# Lidded box of 96 filtered pipette tips

**Who needs it, and why**
- Laboratory staff who use 1-, 8- and 12-channel pipettes. They need sterile tips standing ready in a grid, and filters that keep aerosol out of the pipette.
- Many laboratories want to keep the box and buy only fresh tips.

**What it must fit**
- Multichannel pipettes: 8 x 12 places, 9 ± 0.1 mm apart both ways.
- Pipette shaft: a 5.9 mm cylinder, its end edge rounded by 0.3 mm. 8 mm of it is clear below the raised ejector sleeve, which is 7.5 mm outside.
- Largest stroke: 250 µL. Liquid must not touch the filter.

**In use**
- A 12-channel pipette presses on any row with up to 120 N. No place in the row may sink more than 0.5 mm, and the box must not tip.
- Seating or ejecting takes 10 N or less per tip.
- One thumb opens the box with 10 N or less. The lid stays attached, and stays open clear of the pipette.
- A full box picked up by its lid stays shut. Turned over, it keeps every tip in its place.
- All 96 tips can be replaced in one go, by hand.
- Users see the tips through the shut lid, and the liquid in the tip.
- The shut lid keeps dust off. It need not be airtight.

**Limits**
- Shut, over everything that sticks out: 140 x 110 x 65 mm.
- Full: 120 g.

**Environment**
- Sterilised by irradiation in its pack.
- Wiped with 70% ethanol. The emptied box also goes through steam at 121 °C.

**Business**
- 2 million full boxes a year.
- Factory cost of €2.50 or less for a full, sterile box.

# The design

## What the tips and the pipette demand

The hard load is 120 N on twelve tips, or 10 N each, on any row. If the middle of the row sinks, its tips seal badly. The outer places lie 31.5 mm and 49.5 mm from the centre, so the foot must reach beyond them or the box tips.

Two million boxes mean 192 million tips a year. A hundredth of a gram saved on the tip counts 96 times, so the tip comes first and the box is built round it.

## Sealing on a cylinder without a hard push

The shaft is a 5.9 mm cylinder. A socket that grips it over 5 mm of length, 0.06 mm tight in a 0.28 mm wall, presses with E·t·strain·2π·L = 1,300 x 0.28 x 0.010 x 6.28 x 5 ≈ 115 N. At a friction of 0.2 that is 23 N to slide, over twice the limit.

So the tip seals on one round bead, 2.5 mm below the mouth. For a bead that is also 0.06 mm tight, I estimate 35 N all round, 35 x 0.2 = 7 N to slide and 8 N to enter. But the bead is held to ±0.02 mm, and the tightest would take 8 x 0.08 / 0.06 ≈ 10.7 N. So the bead is 5.85 mm across, or 0.05 mm tight. The thin wall stretches 0.9% there, and the shaft slides at 7 x 0.05 / 0.06 ≈ 5.8 N. Below the bead, the bore narrows to 5.94 mm and steadies the shaft. A shoulder stops the shaft at 7 mm, inside the 8 mm available. Pushing harder loads the shoulder and does not tighten the grip.

The mouth is 6.85 mm wide and catches a shaft that is 0.47 mm off centre. The flat rim runs out to 7.4 mm, under the ejector sleeve.

## Room for 250 µL below the filter

The filter is a bought plug of sintered porous PE, 4.5 x 3.5 mm. It is pressed into a 4.3 mm seat and stops on a ledge. Under it the bore runs from 3.9 mm to 3.4 mm, then down to a 0.5 mm orifice. The three lengths hold 46.5 + 147.7 + 70.7 ≈ 265 µL.

The tip is 50 mm long. With 2 mm under the ceiling, 3.8 mm under the points and the two walls, the box is 58 mm high.

## A thin deck on a stiff floor

Replacing all the tips in one go calls for a removable deck. One stiff plate held at its edges is the simplest. Over an 80 mm span, with 120 N along its 120 mm length and 0.5 mm of sink, it needs t = ∛(120 x 80³ / (4 x 1,300 x 120 x 0.5)) ≈ 6 mm, before the holes weaken it. That is about 42 g of PP, bought again with every refill.

Instead the deck is 1.2 mm thick, about 8 g, and lies on a floor that stays in the box. This floor belongs to a separate frame. It has ribs 6 mm deep between the rows, and three cross ribs that stand on dividers in the base. A spine joins the dividers halfway across, against buckling.

Frame and base could be one moulding, open at the bottom, but then the tip points would be open to the bench. Two pieces close the box, and each still draws straight from its mould.

The deck has a snap leg at each short end. Each leg hooks 0.8 mm under a lip in the frame. At the corners the deck is cut off and the frame drops 3.2 mm below it, so a fingertip can hook under and lift.

## A lid that stays on, lies flat and clicks

A living hinge would join lid and base in one shot. Both would then be in the clear grade, in a tool with about twice the area. I mould two 2 mm pins on the base instead, and claws and lugs on the lid that snap over them. The cost aim settles this: no metal pin, and no slide in the lid's tool. The lid swings 186° and lies on the bench, below the tip mouths.

The latch is a tab on the lid, 15 mm wide and 1 mm thick, that drops into a loop on the base. Its barb catches by 1.2 mm. Over 10.3 mm of length, the strain is 1.5 x 1 x 1.2 / 10.3² = 1.7%, which PP takes repeatedly. The tab bends inward. A keeper on the base stands 0.2 to 0.4 mm behind the lid's thin front wall and backs it.

## One plastic family

Polystyrene is clear and cheap, but softens below 121 °C. Polycarbonate survives the steam but costs more. PP stands the steam and the ethanol, bends well in snaps and can be clarified, so the cost aim favours it for all five moulded pieces. The tip is in a medical grade. All grades need stabilising against irradiation.

## Moulding 2 million boxes and 192 million tips

Every piece but the filter is injection moulded.

- **Tip:** a 64-cavity tool on a 6 s cycle makes 38,400 an hour, so a year's tips take 5,000 hours. The bead strips off its core pin with (6.01 − 5.85) / 5.85 = 2.7% of stretch.
- **Base:** its walls lean 2° for the deep core. The gate sits in a dimple, so its stub stays off the bench.
- **Frame:** windows above its catches let the tool form them without slides.
- **Deck:** a notch over each leg's barb does the same.
- **Lid:** claws and lugs stand side by side, so they draw straight.

## Putting it together

1. Snap the frame onto the base.
2. Press the deck into the frame until both legs click.
3. Press a filter into each tip, down to its ledge.
4. Drop the 96 tips into the deck.
5. Snap the lid onto the hinge pins and shut it.
6. Wrap and irradiate.

## Check against the brief

- **Pitch 9 ± 0.1 mm:** to be tested. The holes are laid out at 9 mm, but shrinkage must be measured, and each tip has 0.1 mm of play a side.
- **Shaft and sleeve:** met. The shaft stops at 7 mm of its 8, and the rim lies under the sleeve.
- **250 µL clear of the filter:** met by volume, with 265 µL. The spare 15 µL is only about 1.3 mm of air, a trade for a short tip. Fast strokes need a test, and if they wet the filter, the tip must be longer. The box has 7 mm of height to spare for that.
- **Aerosol kept out of the pipette:** to be tested on the filter plug, whose pores are 25 µm.
- **Sink of 0.5 mm or less at 120 N:** to be tested. I estimate 0.14 mm.
- **No tipping:** met. The outer row is at 31.5 mm and the flat foot reaches 37.8 mm. Lengthwise it is 49.5 against 56.8 mm.
- **10 N to seat or eject:** to be tested. With the bead held to ±0.02 mm, the estimated 5.8 N runs from 3.5 to 8.2 N. Entry over the bead adds to that: I estimate 8 N at 0.06 mm tight, so 8 x 0.07 / 0.06 ≈ 9.3 N at the tightest. The loosest beads are only 0.03 mm tight. The tip can't be released until both forces and the seal of those beads are tested.
- **Thumb opening at 10 N:** to be tested. On a rigid root the tab needs 5 N sideways, which the ramp and its friction could turn into 16 N of lift. The ledge and skirt also yield, and I estimate 5 N. Their yield must be worked out before the tool is cut. If it leaves more than 10 N, the tab must be thinner.
- **Lid open clear of the pipette:** met, at 186°. Lying on the bench, it reaches about 36 mm up, and the tip mouths are at 55 mm.
- **Lid stays attached:** to be tested. The lugs' toes close less than 0.5 mm under the pins.
- **Shut when lifted by the lid:** to be tested. The full box weighs 1 N, and hangs from the latch and the hinges' snaps.
- **Tips kept when turned over:** met while the lid stays shut. A tip can rise 2 mm and needs 34.5 mm to leave its hole.
- **All tips replaced by hand:** to be tested. On rigid roots both legs together need about 27 N. The thin deck also yields, and I estimate 14 N.
- **Visible tips and liquid:** to be tested on clear mouldings.
- **Dust:** to be tested. The frame's rim stands 5.5 mm up inside the lid, but only 0.6 mm at the finger scoops. The deck needs them to lift out, but if dust gets in there, they must be shallower.
- **Size:** met, 125 x 96.1 x 58 mm over hinges and latch, within 140 x 110 x 65 mm.
- **Mass:** met, 102 g of the 120 g allowed.
- **Ethanol:** met by PP.
- **Steam and irradiation:** to be tested, for warping and for brittle snaps. Only the emptied box may be steamed, since the PE filters soften.
- **2 million boxes a year:** worked out only for moulding the tips. Cavities for the other pieces, and the assembly, are still to be planned.
- **Cost of €2.50:** not costed. One plastic family, moulded hinges and latch, and an 8 g refill deck serve it. Plastic, moulding, filters, assembly, packing and irradiation have yet to be added up.

design.py (build123d, millimetres) builds the pieces and their assembly, and ends with product, the parts list, where each made piece names the folder of its shop programs. Its other words: bodies: what moves as one, the first standing still; joins: how the copies of a body hold; joints: a tree, each at 0 in the pose drawn; after: joints that move first; holds_by: the pair that keeps a setting, or hand, or load; stops: copies that meet at the end of a range; followers: pushed along until they touch; order: each copy with the way it comes from, and how far; show: about six seconds of the product at work; comes_out: pulls right out; limbs: a latch, tab or flap that bends as part of its piece; carries: the load of its use; yearly: how many are made in a year; spec: the ratings, loads, sizes and flows of such a product.

FILE: design.py
"""Hinged rack of 96 filtered pipette tips with 250 uL bodies."""
from math import radians, tan

from build123d import *


def slope(height, angle=1):
    return height * tan(radians(angle))


# Rack: x runs across the 8 rows, y along the 12 columns; the hinges are on -x, the latch on +x
ROWS, COLUMNS, PITCH = 8, 12, 9  # pitch 9 of multichannel pipettes
RACK_W, RACK_L, RACK_R = 87.5, 125, 4.5
BAND_Z, SEAT_Z, DECK_Z, RIM_Z, STEP_Z, TOP_Z = 31, 34.5, 39.5, 40, 41.5, 58
WALL, THIN, PLAY, DRAFT, RIB_DRAFT = 1.2, 1, 0.3, 1, 0.6
NOSE, LAND, ARM_PLAY, SLACK = 3, 0.3, 0.2, 0.1  # snap arms: lead and blunt end of the barb, play beside and over it
ROOT_R, LEAD = 0.3, 0.5  # inside corners and lead-ins

# Frame; sizes that end in _IN are set in from the rack's outline, but SCOOP_IN from the deck's cut corners
FLOOR_Z = DECK_Z - WALL
SKIRT_IN = THIN + PLAY
RECESS_IN = SKIRT_IN + 1.1
GAP_W = 19
FLOOR_HOLE, RIB_T, RIB_H = 6, 0.9, 6
BARB_X, BARB_W, BARB_H, BARB_CATCH, WINDOW = 20, 10, 1.8, 0.6, 1.6
SCOOP_H, SCOOP_IN, SCOOP_DRAFT = 3.2, 3, 20  # finger room under the deck's cut corners

# Base
BASE_W, BASE_L, BASE_R, BASE_DRAFT, BASE_EDGE = 77.5, 115.5, 6, 2, 1
BASE_H = FLOOR_Z - WALL
LIP_Z, LIP_IN = BASE_H - WALL, RECESS_IN + PLAY
RIB_Z, BARB_Z = BASE_H - RIB_H, LIP_Z - PLAY
DIVIDERS, DIVIDER_PITCH, DIVIDER_T = 3, 4 * PITCH, 0.8
DIMPLE_D, DIMPLE_H, GATE_D, GATE_Z = 8, 0.6, 2.5, 0.1  # the dimple keeps the gate's stub off the bench

# Hinges
HINGE_X, HINGE_Y, HINGE_Z, LID_OPEN = -46.5, 31.5, 33.5, 186
PIN_D, PIN_L, EAR_R, EAR_T, EAR_H = 2, 12, 1.5, 1.5, 9
CLAW_W, CLAW_H, LUG_W, LUG_H = 6, 6.7, 2.4, 4.5
EYE_R, LUG_PITCH = (PIN_D + PLAY) / 2, PIN_L - LUG_W - 2 * PLAY
TOE_X, TOE_Z = 0.4, -1.3  # from the pin: the lugs' toes, which snap under it
HEEL_X, STANDOFF = 2.3, -RACK_W / 2 - HINGE_X  # from the pin: the claw's widest line, and the lid's skirt

# Latch: the lid's tab snaps into a loop on the base; it bends inward, so that the keeper backs the lid's thin wall
KEEPER_W, KEEPER_X, GUARD_PITCH = GAP_W - 2 * PLAY, RACK_W / 2 - THIN - ARM_PLAY, 31
KEEPER_LEAN = 4  # its top stands back as far as the frame's upstand, out of the swing of the lid's rim
LOOP_Z, LOOP_H, LOOP_T, LOOP_FOOT = 25, 3, 1.6, 21
TAB_W, TAB_OUT, THUMB, THUMB_W = 15, 1.7, 3, 8
TAB_X, TAB_CATCH, TAB_RAMP = RACK_W / 2 + TAB_OUT, 1.2, 30  # ramps are measured from the level
LOOP_X, TAB_Z = TAB_X + ARM_PLAY, LOOP_Z - slope(TAB_CATCH, TAB_RAMP) - SLACK  # the loop's edge, and the barb's crest

# Lid
LID_STEP, LID_R, LID_DRAFT, LID_EDGE, CORNER_RIB = 1.2, 6.5, 6, 1.6, 1.6
RIM_RAMP = 30  # from the upright

# Deck
DECK_W, DECK_L = RACK_W - 2 * (RECESS_IN + PLAY), RACK_L - 2 * (RECESS_IN + PLAY)
DECK_CUT, DECK_R, NOTCH_W, NOTCH_Y = 7.2, 1.5, 14, 56
CUT_X, CUT_Y = (DECK_W - DECK_CUT) / 2, (DECK_L - DECK_CUT) / 2
DECK_HOLE = 5
LEG_W, LEG_CATCH, LEG_RAMP, LEG_SLOT, SLOT_LEAD = 10, 0.9, 35, 2.6, 0.7
SLOT_Y, LEG_Z = NOTCH_Y + ARM_PLAY, RIB_Z - slope(LEG_CATCH, LEG_RAMP) - SLACK  # the slot's edge, and the barb's crest

# Tip, with depths from its mouth
TIP_UP, COLLAR_D, COLLAR_H, SOCKET_D, STEP_D, NECK_D = 15.5, 7.4, 0.7, 6.6, 6.5, 4.8
FINS, FIN_T, FIN_D = 18, 0.45, 6.3
SEAT_D, FILTER_DOWN = 4.3, 8
FILTER_D, FILTER_H, LEDGE_D = 4.5, 3.5, 3.9  # the porous plug crushes into its seat and stops on a ledge
SHAFT_D, STOP_H = 5.9, 7
BEAD_D, BEAD_R, BEAD_H = SHAFT_D - 0.05, 0.8, 2.5  # the seal, held to +-0.02: 29 N all round, 5.8 N to slide at friction 0.2
MOUTH_D, BORE_D, LAND_D = BEAD_D + 2 * LEAD, SHAFT_D + 0.15, SHAFT_D + 0.04
TIP_L, TIP_WALL, KNEE_D, KNEE_H, POINT_D, ORIFICE_D = 50, 0.4, 4.2, 30, 1.1, 0.5
TIP_Z, STEP_H = DECK_Z + TIP_UP, STOP_H + TIP_WALL
LEDGE_H = FILTER_DOWN + FILTER_H - LEAD + (FILTER_D - LEDGE_D) / 2
TIP_OUTSIDE = [(COLLAR_D, 0), (COLLAR_D, COLLAR_H), (SOCKET_D, COLLAR_H + TIP_WALL), (STEP_D, STEP_H),
               (NECK_D + TIP_WALL, STEP_H), (NECK_D, TIP_UP), (KNEE_D, KNEE_H), (POINT_D, TIP_L)]
TIP_BORE = [(MOUTH_D, 0), (BORE_D, COLLAR_H), (LAND_D, STOP_H),  # funnel, socket
            (FILTER_D + TIP_WALL, STOP_H), (SEAT_D, STOP_H + LEAD),  # stop, lead-in for the filter
            (SEAT_D, LEDGE_H - (SEAT_D - LEDGE_D) / 2), (LEDGE_D, LEDGE_H),  # seat, ledge
            (LEDGE_D - 0.1, TIP_UP), (KNEE_D - 2 * TIP_WALL, KNEE_H), (ORIFICE_D, TIP_L)]


def block(w, l, z0, z1, taper=DRAFT, r=0, at=(0, 0)):
    """A drafted block, w x l at z0, that narrows toward z1."""
    with BuildPart() as part:
        with BuildSketch(Plane.XY.offset(z0)) as plan:
            with Locations(at):
                Rectangle(w, l)
            if r:
                fillet(plan.vertices(), r)
        extrude(amount=z1 - z0)
        draft(part.faces().filter_by(Plane.XY, reverse=True), Plane.XY.offset(z0), taper if z1 > z0 else -taper)
    return part.part


def outline(inset, z0, z1, taper=DRAFT, r=RACK_R):
    """The rack's outline, set in by inset at z0."""
    return block(RACK_W - 2 * inset, RACK_L - 2 * inset, z0, z1, taper, r - inset)


def tub(inset, z0, z1):
    """The base's sloping wall, set in by inset."""
    inset -= slope(z0, BASE_DRAFT)
    return block(BASE_W - 2 * inset, BASE_L - 2 * inset, z0, z1, -BASE_DRAFT, BASE_R - inset)


def rib(points, width, parting, boss=0):
    """An (x, z) profile, with a round boss at its origin, whose flanks are drafted up and down from the parting level."""
    reach = 16
    wide, narrow = width / 2, width / 2 - slope(reach, RIB_DRAFT)
    with BuildPart() as part:
        with BuildSketch(Plane.XZ):
            Polygon(*points, align=None)
            if boss:
                Circle(boss)
        extrude(amount=width, both=True)
        with BuildSketch(Plane.YZ), Locations((0, parting)):
            Polygon((wide, 0), (narrow, reach), (-narrow, reach), (-wide, 0), (-narrow, -reach), (narrow, -reach), align=None)
        extrude(amount=RACK_L, both=True, mode=Mode.INTERSECT)
    return part.part


def spindle(profile):
    """A solid of revolution from (diameter, depth) pairs."""
    with BuildPart() as part:
        with BuildSketch(Plane.XZ):
            Polygon((0, 0), *[(d / 2, -depth) for d, depth in profile], (0, -profile[-1][1]), align=None)
        revolve(axis=Axis.Z)
    return part.part


def snap_arm(x, top, crest, catch, ramp, width):
    """An arm whose outer face hangs from (x, top), with a barb that lets go over a ramp, and a pointed foot."""
    face, barb, foot = x + SLACK, x + ARM_PLAY + catch, crest - NOSE
    return rib([(x - THIN, top), (face - THIN, foot), (face - THIN + LEAD, foot), (barb, crest - LAND), (barb, crest),
                (face, crest + slope(barb - face, ramp)), (x, top)], width, top)


def grid():
    return GridLocations(PITCH, PITCH, ROWS, COLUMNS)


def hinges():
    return Locations((HINGE_X, HINGE_Y, HINGE_Z), (HINGE_X, -HINGE_Y, HINGE_Z))


def ends():
    """Both short ends, each with its x pointing outward."""
    return PolarLocations(0, 2, start_angle=90)


def corners(x, y):
    """The four corners at (+-x, +-y), each with its x pointing outward."""
    return Locations(*[Pos(i * x, j * y) * Rot(Z=j * (90 - 45 * i)) for i in (-1, 1) for j in (-1, 1)])


def scoops(wall=0):
    """The finger room at the deck's cut corners, grown by wall."""
    size = 30
    start = -SCOOP_IN - slope(wall, 45 - SCOOP_DRAFT / 2)  # keeps the wall even on the slope
    scoop = block(size, size, FLOOR_Z - SCOOP_H - wall, STEP_Z, -SCOOP_DRAFT, at=(start + size / 2, 0))
    with BuildPart() as rooms, corners(CUT_X, CUT_Y):
        add(scoop)
    return rooms.part


def ear_top():
    """An ear's upper edge, from the pin under the frame's band to the base's lip."""
    lip, under = LIP_IN - RACK_W / 2 - HINGE_X, BAND_Z - PLAY - HINGE_Z
    return [(EAR_R, 0), (EAR_R + 0.1, under), (lip - 0.1, under), (lip, LIP_Z - HINGE_Z)]


def loop_top():
    """The upper edge of the loop's cheeks, from the keeper outward."""
    return [(KEEPER_X, LIP_Z), (KEEPER_X + 0.15, LOOP_Z + LOOP_H)]


def dimple(grow=0):
    """A flat cone that stands on z = 0."""
    return Rot(X=180) * spindle([(DIMPLE_D + grow, 0), (DIMPLE_D + grow - 4 * DIMPLE_H, DIMPLE_H)])


def make_base():
    wall, back = -BASE_W / 2 - HINGE_X, KEEPER_X - THIN
    ear = rib([*ear_top(), (wall, LIP_Z - HINGE_Z), (wall, -EAR_H), (0.4 - EAR_R, -3), (-EAR_R, 0)], EAR_T, LIP_Z - HINGE_Z, EAR_R)
    with BuildPart() as base:
        add(tub(0, 0, LIP_Z))
        fillet(base.edges().group_by(Axis.Z)[0], BASE_EDGE)
        add(outline(LIP_IN, LIP_Z, BASE_H))
        # Hinge pins, each between two ears
        with hinges():
            Cylinder(PIN_D / 2, PIN_L + EAR_T, rotation=(90, 0, 0))
            with GridLocations(0, PIN_L + EAR_T, 1, 2):
                add(ear)
        # Keeper: the lip runs out and up into the frame's gap
        add(rib([(BASE_W / 2, LIP_Z), (KEEPER_X, LIP_Z), (KEEPER_X - slope(RIM_Z - LIP_Z, KEEPER_LEAN), RIM_Z),
                 (back + slope(RIM_Z - BASE_H), RIM_Z), (back, BASE_H), (BASE_W / 2, BASE_H)], KEEPER_W, LIP_Z))
        # The latch's loop: a bar with a lead-in, on two cheeks
        front = [(LOOP_X + LOOP_T - 0.1, LOOP_Z + LOOP_H), (LOOP_X + LOOP_T, LOOP_Z)]
        add(rib([*front, (LOOP_X, LOOP_Z), (LOOP_X, LOOP_Z + LAND), (LOOP_X + LOOP_T / 2, LOOP_Z + LOOP_H)], KEEPER_W, LIP_Z))
        with GridLocations(0, KEEPER_W - WALL, 1, 2):
            add(rib([*loop_top(), *front, (BASE_W / 2, LOOP_FOOT), (BASE_W / 2, LIP_Z)], WALL, LIP_Z))
        with BuildPart(mode=Mode.SUBTRACT) as room:
            add(tub(WALL, WALL, BASE_H))
            # Dividers prop the frame's ribs, and a spine keeps them from buckling
            with GridLocations(0, DIVIDER_PITCH, 1, DIVIDERS):
                add(block(RACK_W, DIVIDER_T, RIB_Z, 0, -RIB_DRAFT), mode=Mode.SUBTRACT)
            add(block(DIVIDER_T, (DIVIDERS - 1) * DIVIDER_PITCH, RIB_Z, 0, -RIB_DRAFT), mode=Mode.SUBTRACT)
            fillet(room.edges().group_by(Axis.Z)[0], WALL / 2)
        add(scoops(WALL), mode=Mode.SUBTRACT)
        # The floor is dished round the gate
        with Locations((0, 0, WALL)):
            add(dimple(WALL))
        add(dimple(), mode=Mode.SUBTRACT)
        with Locations((0, 0, GATE_Z)):
            Cylinder(GATE_D / 2, DIMPLE_H, align=(Align.CENTER, Align.CENTER, Align.MIN))
    return base.part


def frame_hollow():
    with BuildPart() as hollow:
        add(outline(WALL, BAND_Z, SEAT_Z - WALL))
        fillet(hollow.edges().group_by(Axis.Z)[-1], ROOT_R)
        add(outline(RECESS_IN, SEAT_Z - WALL, BASE_H))
        # Ribs between the rows
        with GridLocations(PITCH, 0, ROWS - 1, 1):
            add(block(RIB_T, COLUMNS * PITCH - 2, BASE_H, RIB_Z, RIB_DRAFT), mode=Mode.SUBTRACT)
        # Cross ribs, which lie full length on the base's dividers
        with GridLocations(0, DIVIDER_PITCH, 1, DIVIDERS):
            add(block(ROWS * PITCH + 2, RIB_T, BASE_H, RIB_Z, RIB_DRAFT), mode=Mode.SUBTRACT)
        fillet(hollow.edges().group_by(Axis.Z)[-1], ROOT_R)
        add(scoops(WALL), mode=Mode.SUBTRACT)
    return hollow.part


def frame_openings():
    """The gap for the latch, a window over each barb and a slot for each leg of the deck."""
    with BuildPart() as openings:
        add(block(2 * RECESS_IN + THIN, GAP_W, BAND_Z, RIM_Z, -DRAFT, at=(RACK_W / 2, 0)))
        with ends():
            for w, z, taper in ((LEG_SLOT, BASE_H, DRAFT), (LEG_SLOT / 2, FLOOR_Z - SLOT_LEAD, 45)):  # slot and funnel
                add(block(w, LEG_W + 2 * PLAY, z, FLOOR_Z, -taper, at=(SLOT_Y - w / 2, 0)))
            with GridLocations(0, 2 * BARB_X, 1, 2):
                add(block(WINDOW, BARB_W, BARB_Z, FLOOR_Z, -DRAFT, at=(RACK_L / 2 - RECESS_IN - WINDOW / 2 - 0.05, 0)))
    return openings.part


def make_frame():
    wall, barb, top = RACK_L / 2 - RECESS_IN + SLACK, RACK_L / 2 - LIP_IN - BARB_CATCH, BARB_Z
    with BuildPart() as frame:
        add(outline(0, BAND_Z, SEAT_Z))
        add(outline(SKIRT_IN, SEAT_Z, RIM_Z, 2 * DRAFT))
        add(outline(RECESS_IN, FLOOR_Z, RIM_Z, -DRAFT), mode=Mode.SUBTRACT)
        chamfer(frame.faces().sort_by(Axis.Z)[-1].inner_wires()[0].edges(), PLAY)  # leads the deck in
        add(scoops(), mode=Mode.SUBTRACT)
        add(frame_hollow(), mode=Mode.SUBTRACT)
        # A lip for each leg of the deck, and barbs that snap under the base's lip
        with ends():
            add(block(RIB_T, NOTCH_W, BASE_H, RIB_Z, RIB_DRAFT, at=(SLOT_Y + RIB_T / 2, 0)))
            with GridLocations(0, 2 * BARB_X, 1, 2):
                add(rib([(wall, top), (barb, top), (barb, top - LAND), (wall, top - BARB_H)], BARB_W, top))
        add(frame_openings(), mode=Mode.SUBTRACT)
        # Funnels for the tips' points
        with Locations((0, 0, FLOOR_Z)), grid():
            add(spindle([(FLOOR_HOLE + 2 * LEAD, 0), (FLOOR_HOLE, WALL)]), mode=Mode.SUBTRACT)
    return frame.part


def make_deck():
    with BuildPart() as deck:
        with BuildSketch(Plane.XY.offset(FLOOR_Z)) as plan:
            Rectangle(DECK_W, DECK_L)
            chamfer(plan.vertices(), DECK_CUT)
            with GridLocations(0, DECK_L, 1, 2):
                Rectangle(NOTCH_W, DECK_L - 2 * NOTCH_Y, mode=Mode.SUBTRACT)
            fillet(plan.vertices(), DECK_R)
        extrude(amount=WALL)
        draft(deck.faces().filter_by(Plane.XY, reverse=True), Plane.XY.offset(FLOOR_Z), DRAFT)
        # Drafted holes with a lead-in
        with Locations((0, 0, DECK_Z)), grid():
            add(spindle([(DECK_HOLE + LEAD, 0), (DECK_HOLE, LEAD), (DECK_HOLE + SLACK, WALL)]), mode=Mode.SUBTRACT)
        # A snap leg under each notch
        with ends():
            add(snap_arm(NOTCH_Y, FLOOR_Z, LEG_Z, LEG_CATCH, LEG_RAMP, LEG_W))
    return deck.part


def knuckle():
    """The lid's half of a hinge, about the pin: a claw over and outside it, and two lugs inside and under it.

    Neither overhangs itself, so both draw straight from the mould."""
    root, seat = STANDOFF + THIN / 2, SEAT_Z - HINGE_Z
    with BuildPart() as part:
        add(rib([(root, seat), (root, seat + WALL), (-1.3, seat + WALL), (-2.1, seat), (-2, -1.2),
                 (-EYE_R - 0.05, -1.2), (-EYE_R, 0), (0, seat)], CLAW_W - THIN, seat))
        with GridLocations(0, CLAW_W - THIN, 1, 2):
            add(rib([(root, seat), (root, CLAW_H), (STANDOFF - 0.5, CLAW_H), (-1.8, 2.8), (-HEEL_X, seat), (-1.9, -1.8),
                     (-1.4, -1.8), (-EYE_R - 0.05, -1.2), (-EYE_R, 0), (0, seat)], THIN, seat))
        with GridLocations(0, LUG_PITCH, 1, 2):
            add(rib([(root, seat), (root, LUG_H), (STANDOFF - 0.5, LUG_H), (EYE_R + 0.1, 3.3), (EYE_R, 0),
                     (TOE_X + 0.05, -0.9), (TOE_X, TOE_Z), (1, -2), (1.6, -2), (2.2, TOE_Z), (2.4, seat)], LUG_W, seat))
        Cylinder(EYE_R, PIN_L, rotation=(90, 0, 0), mode=Mode.SUBTRACT)
    return part.part


def lid_hollow():
    inset, ceiling = LID_STEP + THIN, TOP_Z - THIN
    with BuildPart() as hollow:
        add(outline(THIN, SEAT_Z, STEP_Z - THIN))
        fillet(hollow.edges().group_by(Axis.Z)[-1], ROOT_R)
        add(outline(inset - slope(THIN, LID_DRAFT), STEP_Z - THIN, ceiling, LID_DRAFT, LID_R + LID_STEP))
        fillet(hollow.edges().group_by(Axis.Z)[-1], LID_EDGE - THIN)
        # A lead-in inside the front rim takes it over the keeper and the frame's upstand
        with Locations((LEAD + SLACK, 0)):
            add(outline(THIN + SLACK, SEAT_Z, SEAT_Z + THIN, RIM_RAMP))
    return hollow.part


def ledge(out):
    """The profile of a ledge on the lid's skirt."""
    return [(-THIN / 2, 0), (out, 0), (out - 0.1, WALL), (-THIN / 2, WALL)]


def make_lid():
    corner_x, corner_y, inner = RACK_W / 2 - LID_STEP - LID_R, RACK_L / 2 - LID_STEP - LID_R, LID_R - THIN
    low, high, lean = STEP_Z - THIN, TOP_Z - THIN, slope(TOP_Z - STEP_Z, LID_DRAFT)
    edge, buried = inner - CORNER_RIB, inner + THIN / 2
    corner_rib = rib([(edge, low), (buried, low), (buried - lean, high), (edge - lean, high)], RIB_T, high)
    with BuildPart() as lid:
        add(outline(0, SEAT_Z, STEP_Z))
        fillet(lid.edges().group_by(Axis.Z)[-1], 2 * ROOT_R)
        add(outline(LID_STEP, STEP_Z, TOP_Z, LID_DRAFT, LID_R + LID_STEP))
        fillet(lid.faces().filter_by(Plane.XY).sort_by(Axis.Z)[1].inner_wires()[0].edges(), ROOT_R)
        fillet(lid.edges().group_by(Axis.Z)[-1], LID_EDGE)
        add(lid_hollow(), mode=Mode.SUBTRACT)
        # A slim rib in each corner
        with corners(corner_x, corner_y):
            add(corner_rib)
        with hinges():
            add(knuckle())
        # The latch's tab hangs from a ledge on the unbroken skirt
        add(snap_arm(TAB_X, SEAT_Z, TAB_Z, TAB_CATCH, TAB_RAMP, TAB_W))
        with Locations((RACK_W / 2, 0, SEAT_Z)):
            add(rib(ledge(TAB_OUT), GUARD_PITCH, 0))
            # A lip for the thumb at each side of the tab
            with GridLocations(0, GUARD_PITCH + WALL - THUMB_W, 1, 2):
                add(rib(ledge(THUMB), THUMB_W, 0))
            # A rib up the skirt at each end of the latch
            with GridLocations(0, GUARD_PITCH, 1, 2):
                add(rib([*ledge(THUMB)[:3], (THIN, low - SEAT_Z), (-THIN / 2, STEP_Z - PLAY - SEAT_Z)], WALL, 0))
    return lid.part


def tip_bore():
    with BuildPart() as bore:
        add(spindle(TIP_BORE))
        with Locations((0, 0, -BEAD_H)):
            Torus(BEAD_D / 2 + BEAD_R, BEAD_R, mode=Mode.SUBTRACT)
    return bore.part


def make_tip():
    """The mouth is at z = 0."""
    root, top = NECK_D / 2 - 0.1, FIN_D / 2 + slope(TIP_UP - STEP_H, DRAFT / 2)
    with BuildPart() as tip:
        add(spindle(TIP_OUTSIDE))
        add(tip_bore(), mode=Mode.SUBTRACT)
        # Fins, whose ends stand on the deck
        with PolarLocations(0, FINS):
            add(rib([(root, -STEP_H), (root, -TIP_UP), (FIN_D / 2, -TIP_UP), (top, -STEP_H)], FIN_T, -STEP_H))
    return tip.part


def make_filter():
    with BuildPart() as plug:
        Cylinder(FILTER_D / 2, FILTER_H, align=(Align.CENTER, Align.CENTER, Align.MAX))
        chamfer(plug.edges().filter_by(GeomType.CIRCLE), LEAD)
    return plug.part


if __name__ == "__main__":
    tip, plug = make_tip(), make_filter()
    assembly = Compound(children=[
        Location() * make_base(),  # Base-1
        Location() * make_frame(),  # Frame-1
        Location() * make_deck(),  # Deck-1
        Location() * make_lid(),  # Lid-1
        *[Pos(0, 0, TIP_Z) * place * tip for place in grid()],  # Tip
        *[Pos(0, 0, TIP_Z - FILTER_DOWN) * place * plug for place in grid()],  # Filter
    ])

TIPS = [f"Tip-{n + 1}" for n in range(ROWS * COLUMNS)]
FILTERS = [f"Filter-{n + 1}" for n in range(ROWS * COLUMNS)]
FIRST = (ROWS - 1) * COLUMNS
TIP, FILTER = TIPS[FIRST], FILTERS[FIRST]
TIP_X, TIP_Y, LIFT = (ROWS - 1) * PITCH / 2, (1 - COLUMNS) * PITCH / 2, TIP_L + 5
THUMB_AT = [RACK_W / 2 + THUMB - LEAD, (THUMB_W - GUARD_PITCH - WALL) / 2, SEAT_Z]  # the middle of a lip, by its edge
CORNER_AT = [CUT_X - LEAD, LEAD - CUT_Y, FLOOR_Z]  # a fingertip in the frame's scoop hooks under a cut corner
MARGIN_AT = [NOTCH_W, 2 - DECK_L / 2, DECK_Z]  # beside a notch, clear of the tips
AJAR, UP = 8, [0, 0, 1]
LEGS = {"far leg": 1, "near leg": -1}

product = {
    "name": "Hinged rack of 96 filtered pipette tips, 250 uL",
    "yearly": 2000000,
    "pieces": {
        "Base": {"folder": "base", "material": "PP", "finish": "#d6d6d6 plastic"},
        "Frame": {"folder": "frame", "material": "PP", "finish": "#23957f plastic"},
        "Deck": {"folder": "deck", "material": "PP", "finish": "white plastic"},
        "Lid": {"folder": "lid", "material": "PP", "finish": "clear"},  # a clarified grade
        "Tip": {"folder": "tip", "material": "PP medical", "finish": "clear"},
        "Filter": {"bought": "sintered porous PE filter plug 4.5 x 3.5, 25 um pores", "material": "HDPE",
                   "finish": "white plastic", "grams": 0.03},
    },
    "bodies": {"rack": ["Base-1", "Frame-1"], "lid": ["Lid-1"], "tip": [TIP, FILTER],
               "deck": ["Deck-1", *[copy for copy in TIPS + FILTERS if copy not in (TIP, FILTER)]]},
    "joins": [["Frame-1", "Base-1", "snap"], ["Deck-1", "Frame-1", "snap"], ["Lid-1", "Base-1", "snap"],
              *[[f, t, "press"] for f, t in zip(FILTERS, TIPS)],
              *[[t, "Deck-1", "rests"] for t in TIPS if t != TIP]],
    "joints": [
        # The latch holds it shut. It opens onto the bench; held in the air it goes on to 200 degrees
        {"name": "lid", "type": "hinge", "on": "rack", "moves": "lid", "at": [HINGE_X, 0, HINGE_Z], "axis": [0, -1, 0],
         "range": [0, LID_OPEN], "holds_by": "hand"},
        # Its legs hold it seated, and a hand once it is lifted
        {"name": "deck", "type": "slide", "on": "rack", "moves": "deck", "at": [0, 0, FLOOR_Z], "axis": UP,
         "range": [0, LIFT], "after": {"lid": LID_OPEN}, "comes_out": True, "holds_by": "hand"},
        {"name": "tip", "type": "slide", "on": "deck", "moves": "tip", "at": [TIP_X, TIP_Y, DECK_Z], "axis": UP,
         "range": [0, LIFT], "after": {"lid": LID_OPEN}, "comes_out": True},
    ],
    "limbs": [
        {"name": "latch", "of": "Lid-1", "at": [TAB_X - THIN / 2, 0, SEAT_Z], "axis": [0, 1, 0], "range": [0, 8],
         "box": [[TAB_X - 2, -TAB_W, TAB_Z - NOSE - 1], [TAB_X + 2, TAB_W, SEAT_Z - SLACK]]},
        *[{"name": leg, "of": "Deck-1", "at": [0, side * (NOTCH_Y - THIN / 2), FLOOR_Z], "axis": [-side, 0, 0], "range": [0, 7],
           "box": [[-LEG_W, side * NOTCH_Y - 2, LEG_Z - NOSE - 1], [LEG_W, side * NOTCH_Y + 2, FLOOR_Z - SLACK]]}
          for leg, side in LEGS.items()],
    ],
    "followers": [{"joint": "latch", "between": ["latch", "Base-1"], "toward": -1},
                  *[{"joint": leg, "between": [leg, "Frame-1"], "toward": -1} for leg in LEGS]],
    "stops": [{"joint": "lid", "at": 0, "between": ["Lid-1", "Frame-1"]},
              {"joint": "deck", "at": 0, "between": ["Deck-1", "Frame-1"]},
              {"joint": "tip", "at": 0, "between": [TIP, "Deck-1"]}],
    "order": [
        {"put": ["Base-1"]},
        {"put": ["Frame-1"], "from": UP, "travel": 15},
        {"put": ["Deck-1"], "from": UP, "travel": 15},
        {"group": "tips", "steps": [{"put": TIPS}, {"put": FILTERS, "from": UP, "travel": 15}]},
        {"put": ["@tips"], "from": UP, "travel": TIP_L},
        {"put": ["Lid-1"], "from": UP, "travel": 35},
    ],
    "show": [{"move": {"lid": LID_OPEN}, "seconds": 1.5}, {"move": {"tip": LIFT}, "seconds": 1.5},
             {"move": {"tip": 0}, "seconds": 1.5}, {"move": {"lid": 0}, "seconds": 1.5}],
    "carries": [{"on": TIPS[3 * COLUMNS:4 * COLUMNS], "newtons": 10 * COLUMNS}],  # a 12-channel pipette seats a middle row
    "spec": {
        "size": [None, RACK_L, TOP_Z], "grams": 102, "mates": [["Deck-1", "pitch 9"]],
        "wetted": [TIP], "meets": ["water", "ethanol"], "range_c": [4, 40],
        "acts": [
            {"act": "click the lid open", "joint": "lid", "from": 0, "to": AJAR, "grip": "Lid-1", "at": THUMB_AT,
             "hold": "Base-1", "by": ["latch", ["Lid-1", "Base-1"]], "source": "worked",
             "curve": [[0, 0.1], [0.6, 5], [0.8, 1], [2.4, 0.5], [2.6, -0.2], [3.2, 0.1], [AJAR, 0.1]]},
            {"act": "swing the lid back", "joint": "lid", "from": AJAR, "to": LID_OPEN, "grip": "Lid-1", "at": THUMB_AT,
             "hold": "Base-1", "by": [], "curve": [[AJAR, 0.1], [74, 0], [165, -0.1], [LID_OPEN, -0.1]], "source": "worked"},
            {"act": "tip on", "mate": f"cylindrical pipette shaft {SHAFT_D}", "from": 0, "to": STOP_H, "grip": TIP, "at": [TIP_X, TIP_Y, TIP_Z],
             "hold": "Base-1", "by": ["the bead stretches on the shaft and rubs, then the shoulder stops it"],
             "curve": [[0, 0], [BEAD_H + 0.2, 0], [BEAD_H + 0.4, 6.7], [BEAD_H + 0.6, 5.8], [STOP_H - 0.1, 5.8], [STOP_H, 10]], "source": "worked"},
            {"act": "lift", "joint": "tip", "from": 0, "to": LIFT, "grip": TIP, "at": [TIP_X, TIP_Y, TIP_Z - STOP_H / 2],
             "hold": "Base-1", "by": [], "curve": [[0, 0.003], [LIFT, 0.003]], "source": "worked"},
            {"act": "tip eject", "mate": f"cylindrical pipette shaft {SHAFT_D}", "from": 0, "to": STOP_H, "grip": TIP,
             "at": [TIP_X + (MOUTH_D + COLLAR_D) / 4, TIP_Y, TIP_Z], "by": ["the bead rubs on the shaft"],
             "curve": [[0, 0], [0.1, 5.8], [STOP_H - BEAD_H - 0.6, 5.8], [STOP_H - BEAD_H - 0.2, 0], [STOP_H, 0]], "source": "worked"},
            # The deck's curves are for both legs at once; one end at a time takes half
            {"act": "pull the deck out", "joint": "deck", "from": 0, "to": LIFT, "grip": "Deck-1", "at": CORNER_AT,
             "hold": "Base-1", "by": [*LEGS, ["Deck-1", "Frame-1"]], "source": "worked",
             "curve": [[0, 0.4], [0.7, 14], [1, 2], [7.4, 2], [7.7, -0.6], [9.2, 0.4], [LIFT, 0.4]]},
            {"act": "press a refill deck in", "joint": "deck", "from": LIFT, "to": 0, "grip": "Deck-1", "at": MARGIN_AT,
             "hold": "Base-1", "by": [*LEGS, ["Deck-1", "Frame-1"]], "source": "worked",
             "curve": [[LIFT, -0.4], [9.2, -0.4], [7.6, 5], [7.3, 1.2], [0.9, 1.2], [0.7, -4], [0, 0]]},
            {"act": "swing the lid over", "joint": "lid", "from": LID_OPEN, "to": AJAR, "grip": "Lid-1", "at": THUMB_AT,
             "hold": "Base-1", "by": [], "curve": [[LID_OPEN, 0.1], [165, 0.1], [74, 0], [AJAR, -0.1]], "source": "worked"},
            {"act": "click the lid shut", "joint": "lid", "from": AJAR, "to": 0, "grip": "Lid-1", "at": [RACK_W / 2 - 8, 0, TOP_Z],
             "hold": "Base-1", "by": ["latch", ["Lid-1", "Base-1"]], "source": "worked",
             "curve": [[AJAR, -0.1], [3.2, -0.1], [2.5, 1.2], [1, 2], [0.7, 1], [0.5, -1.8], [0, 0]]},
        ],
    },
}
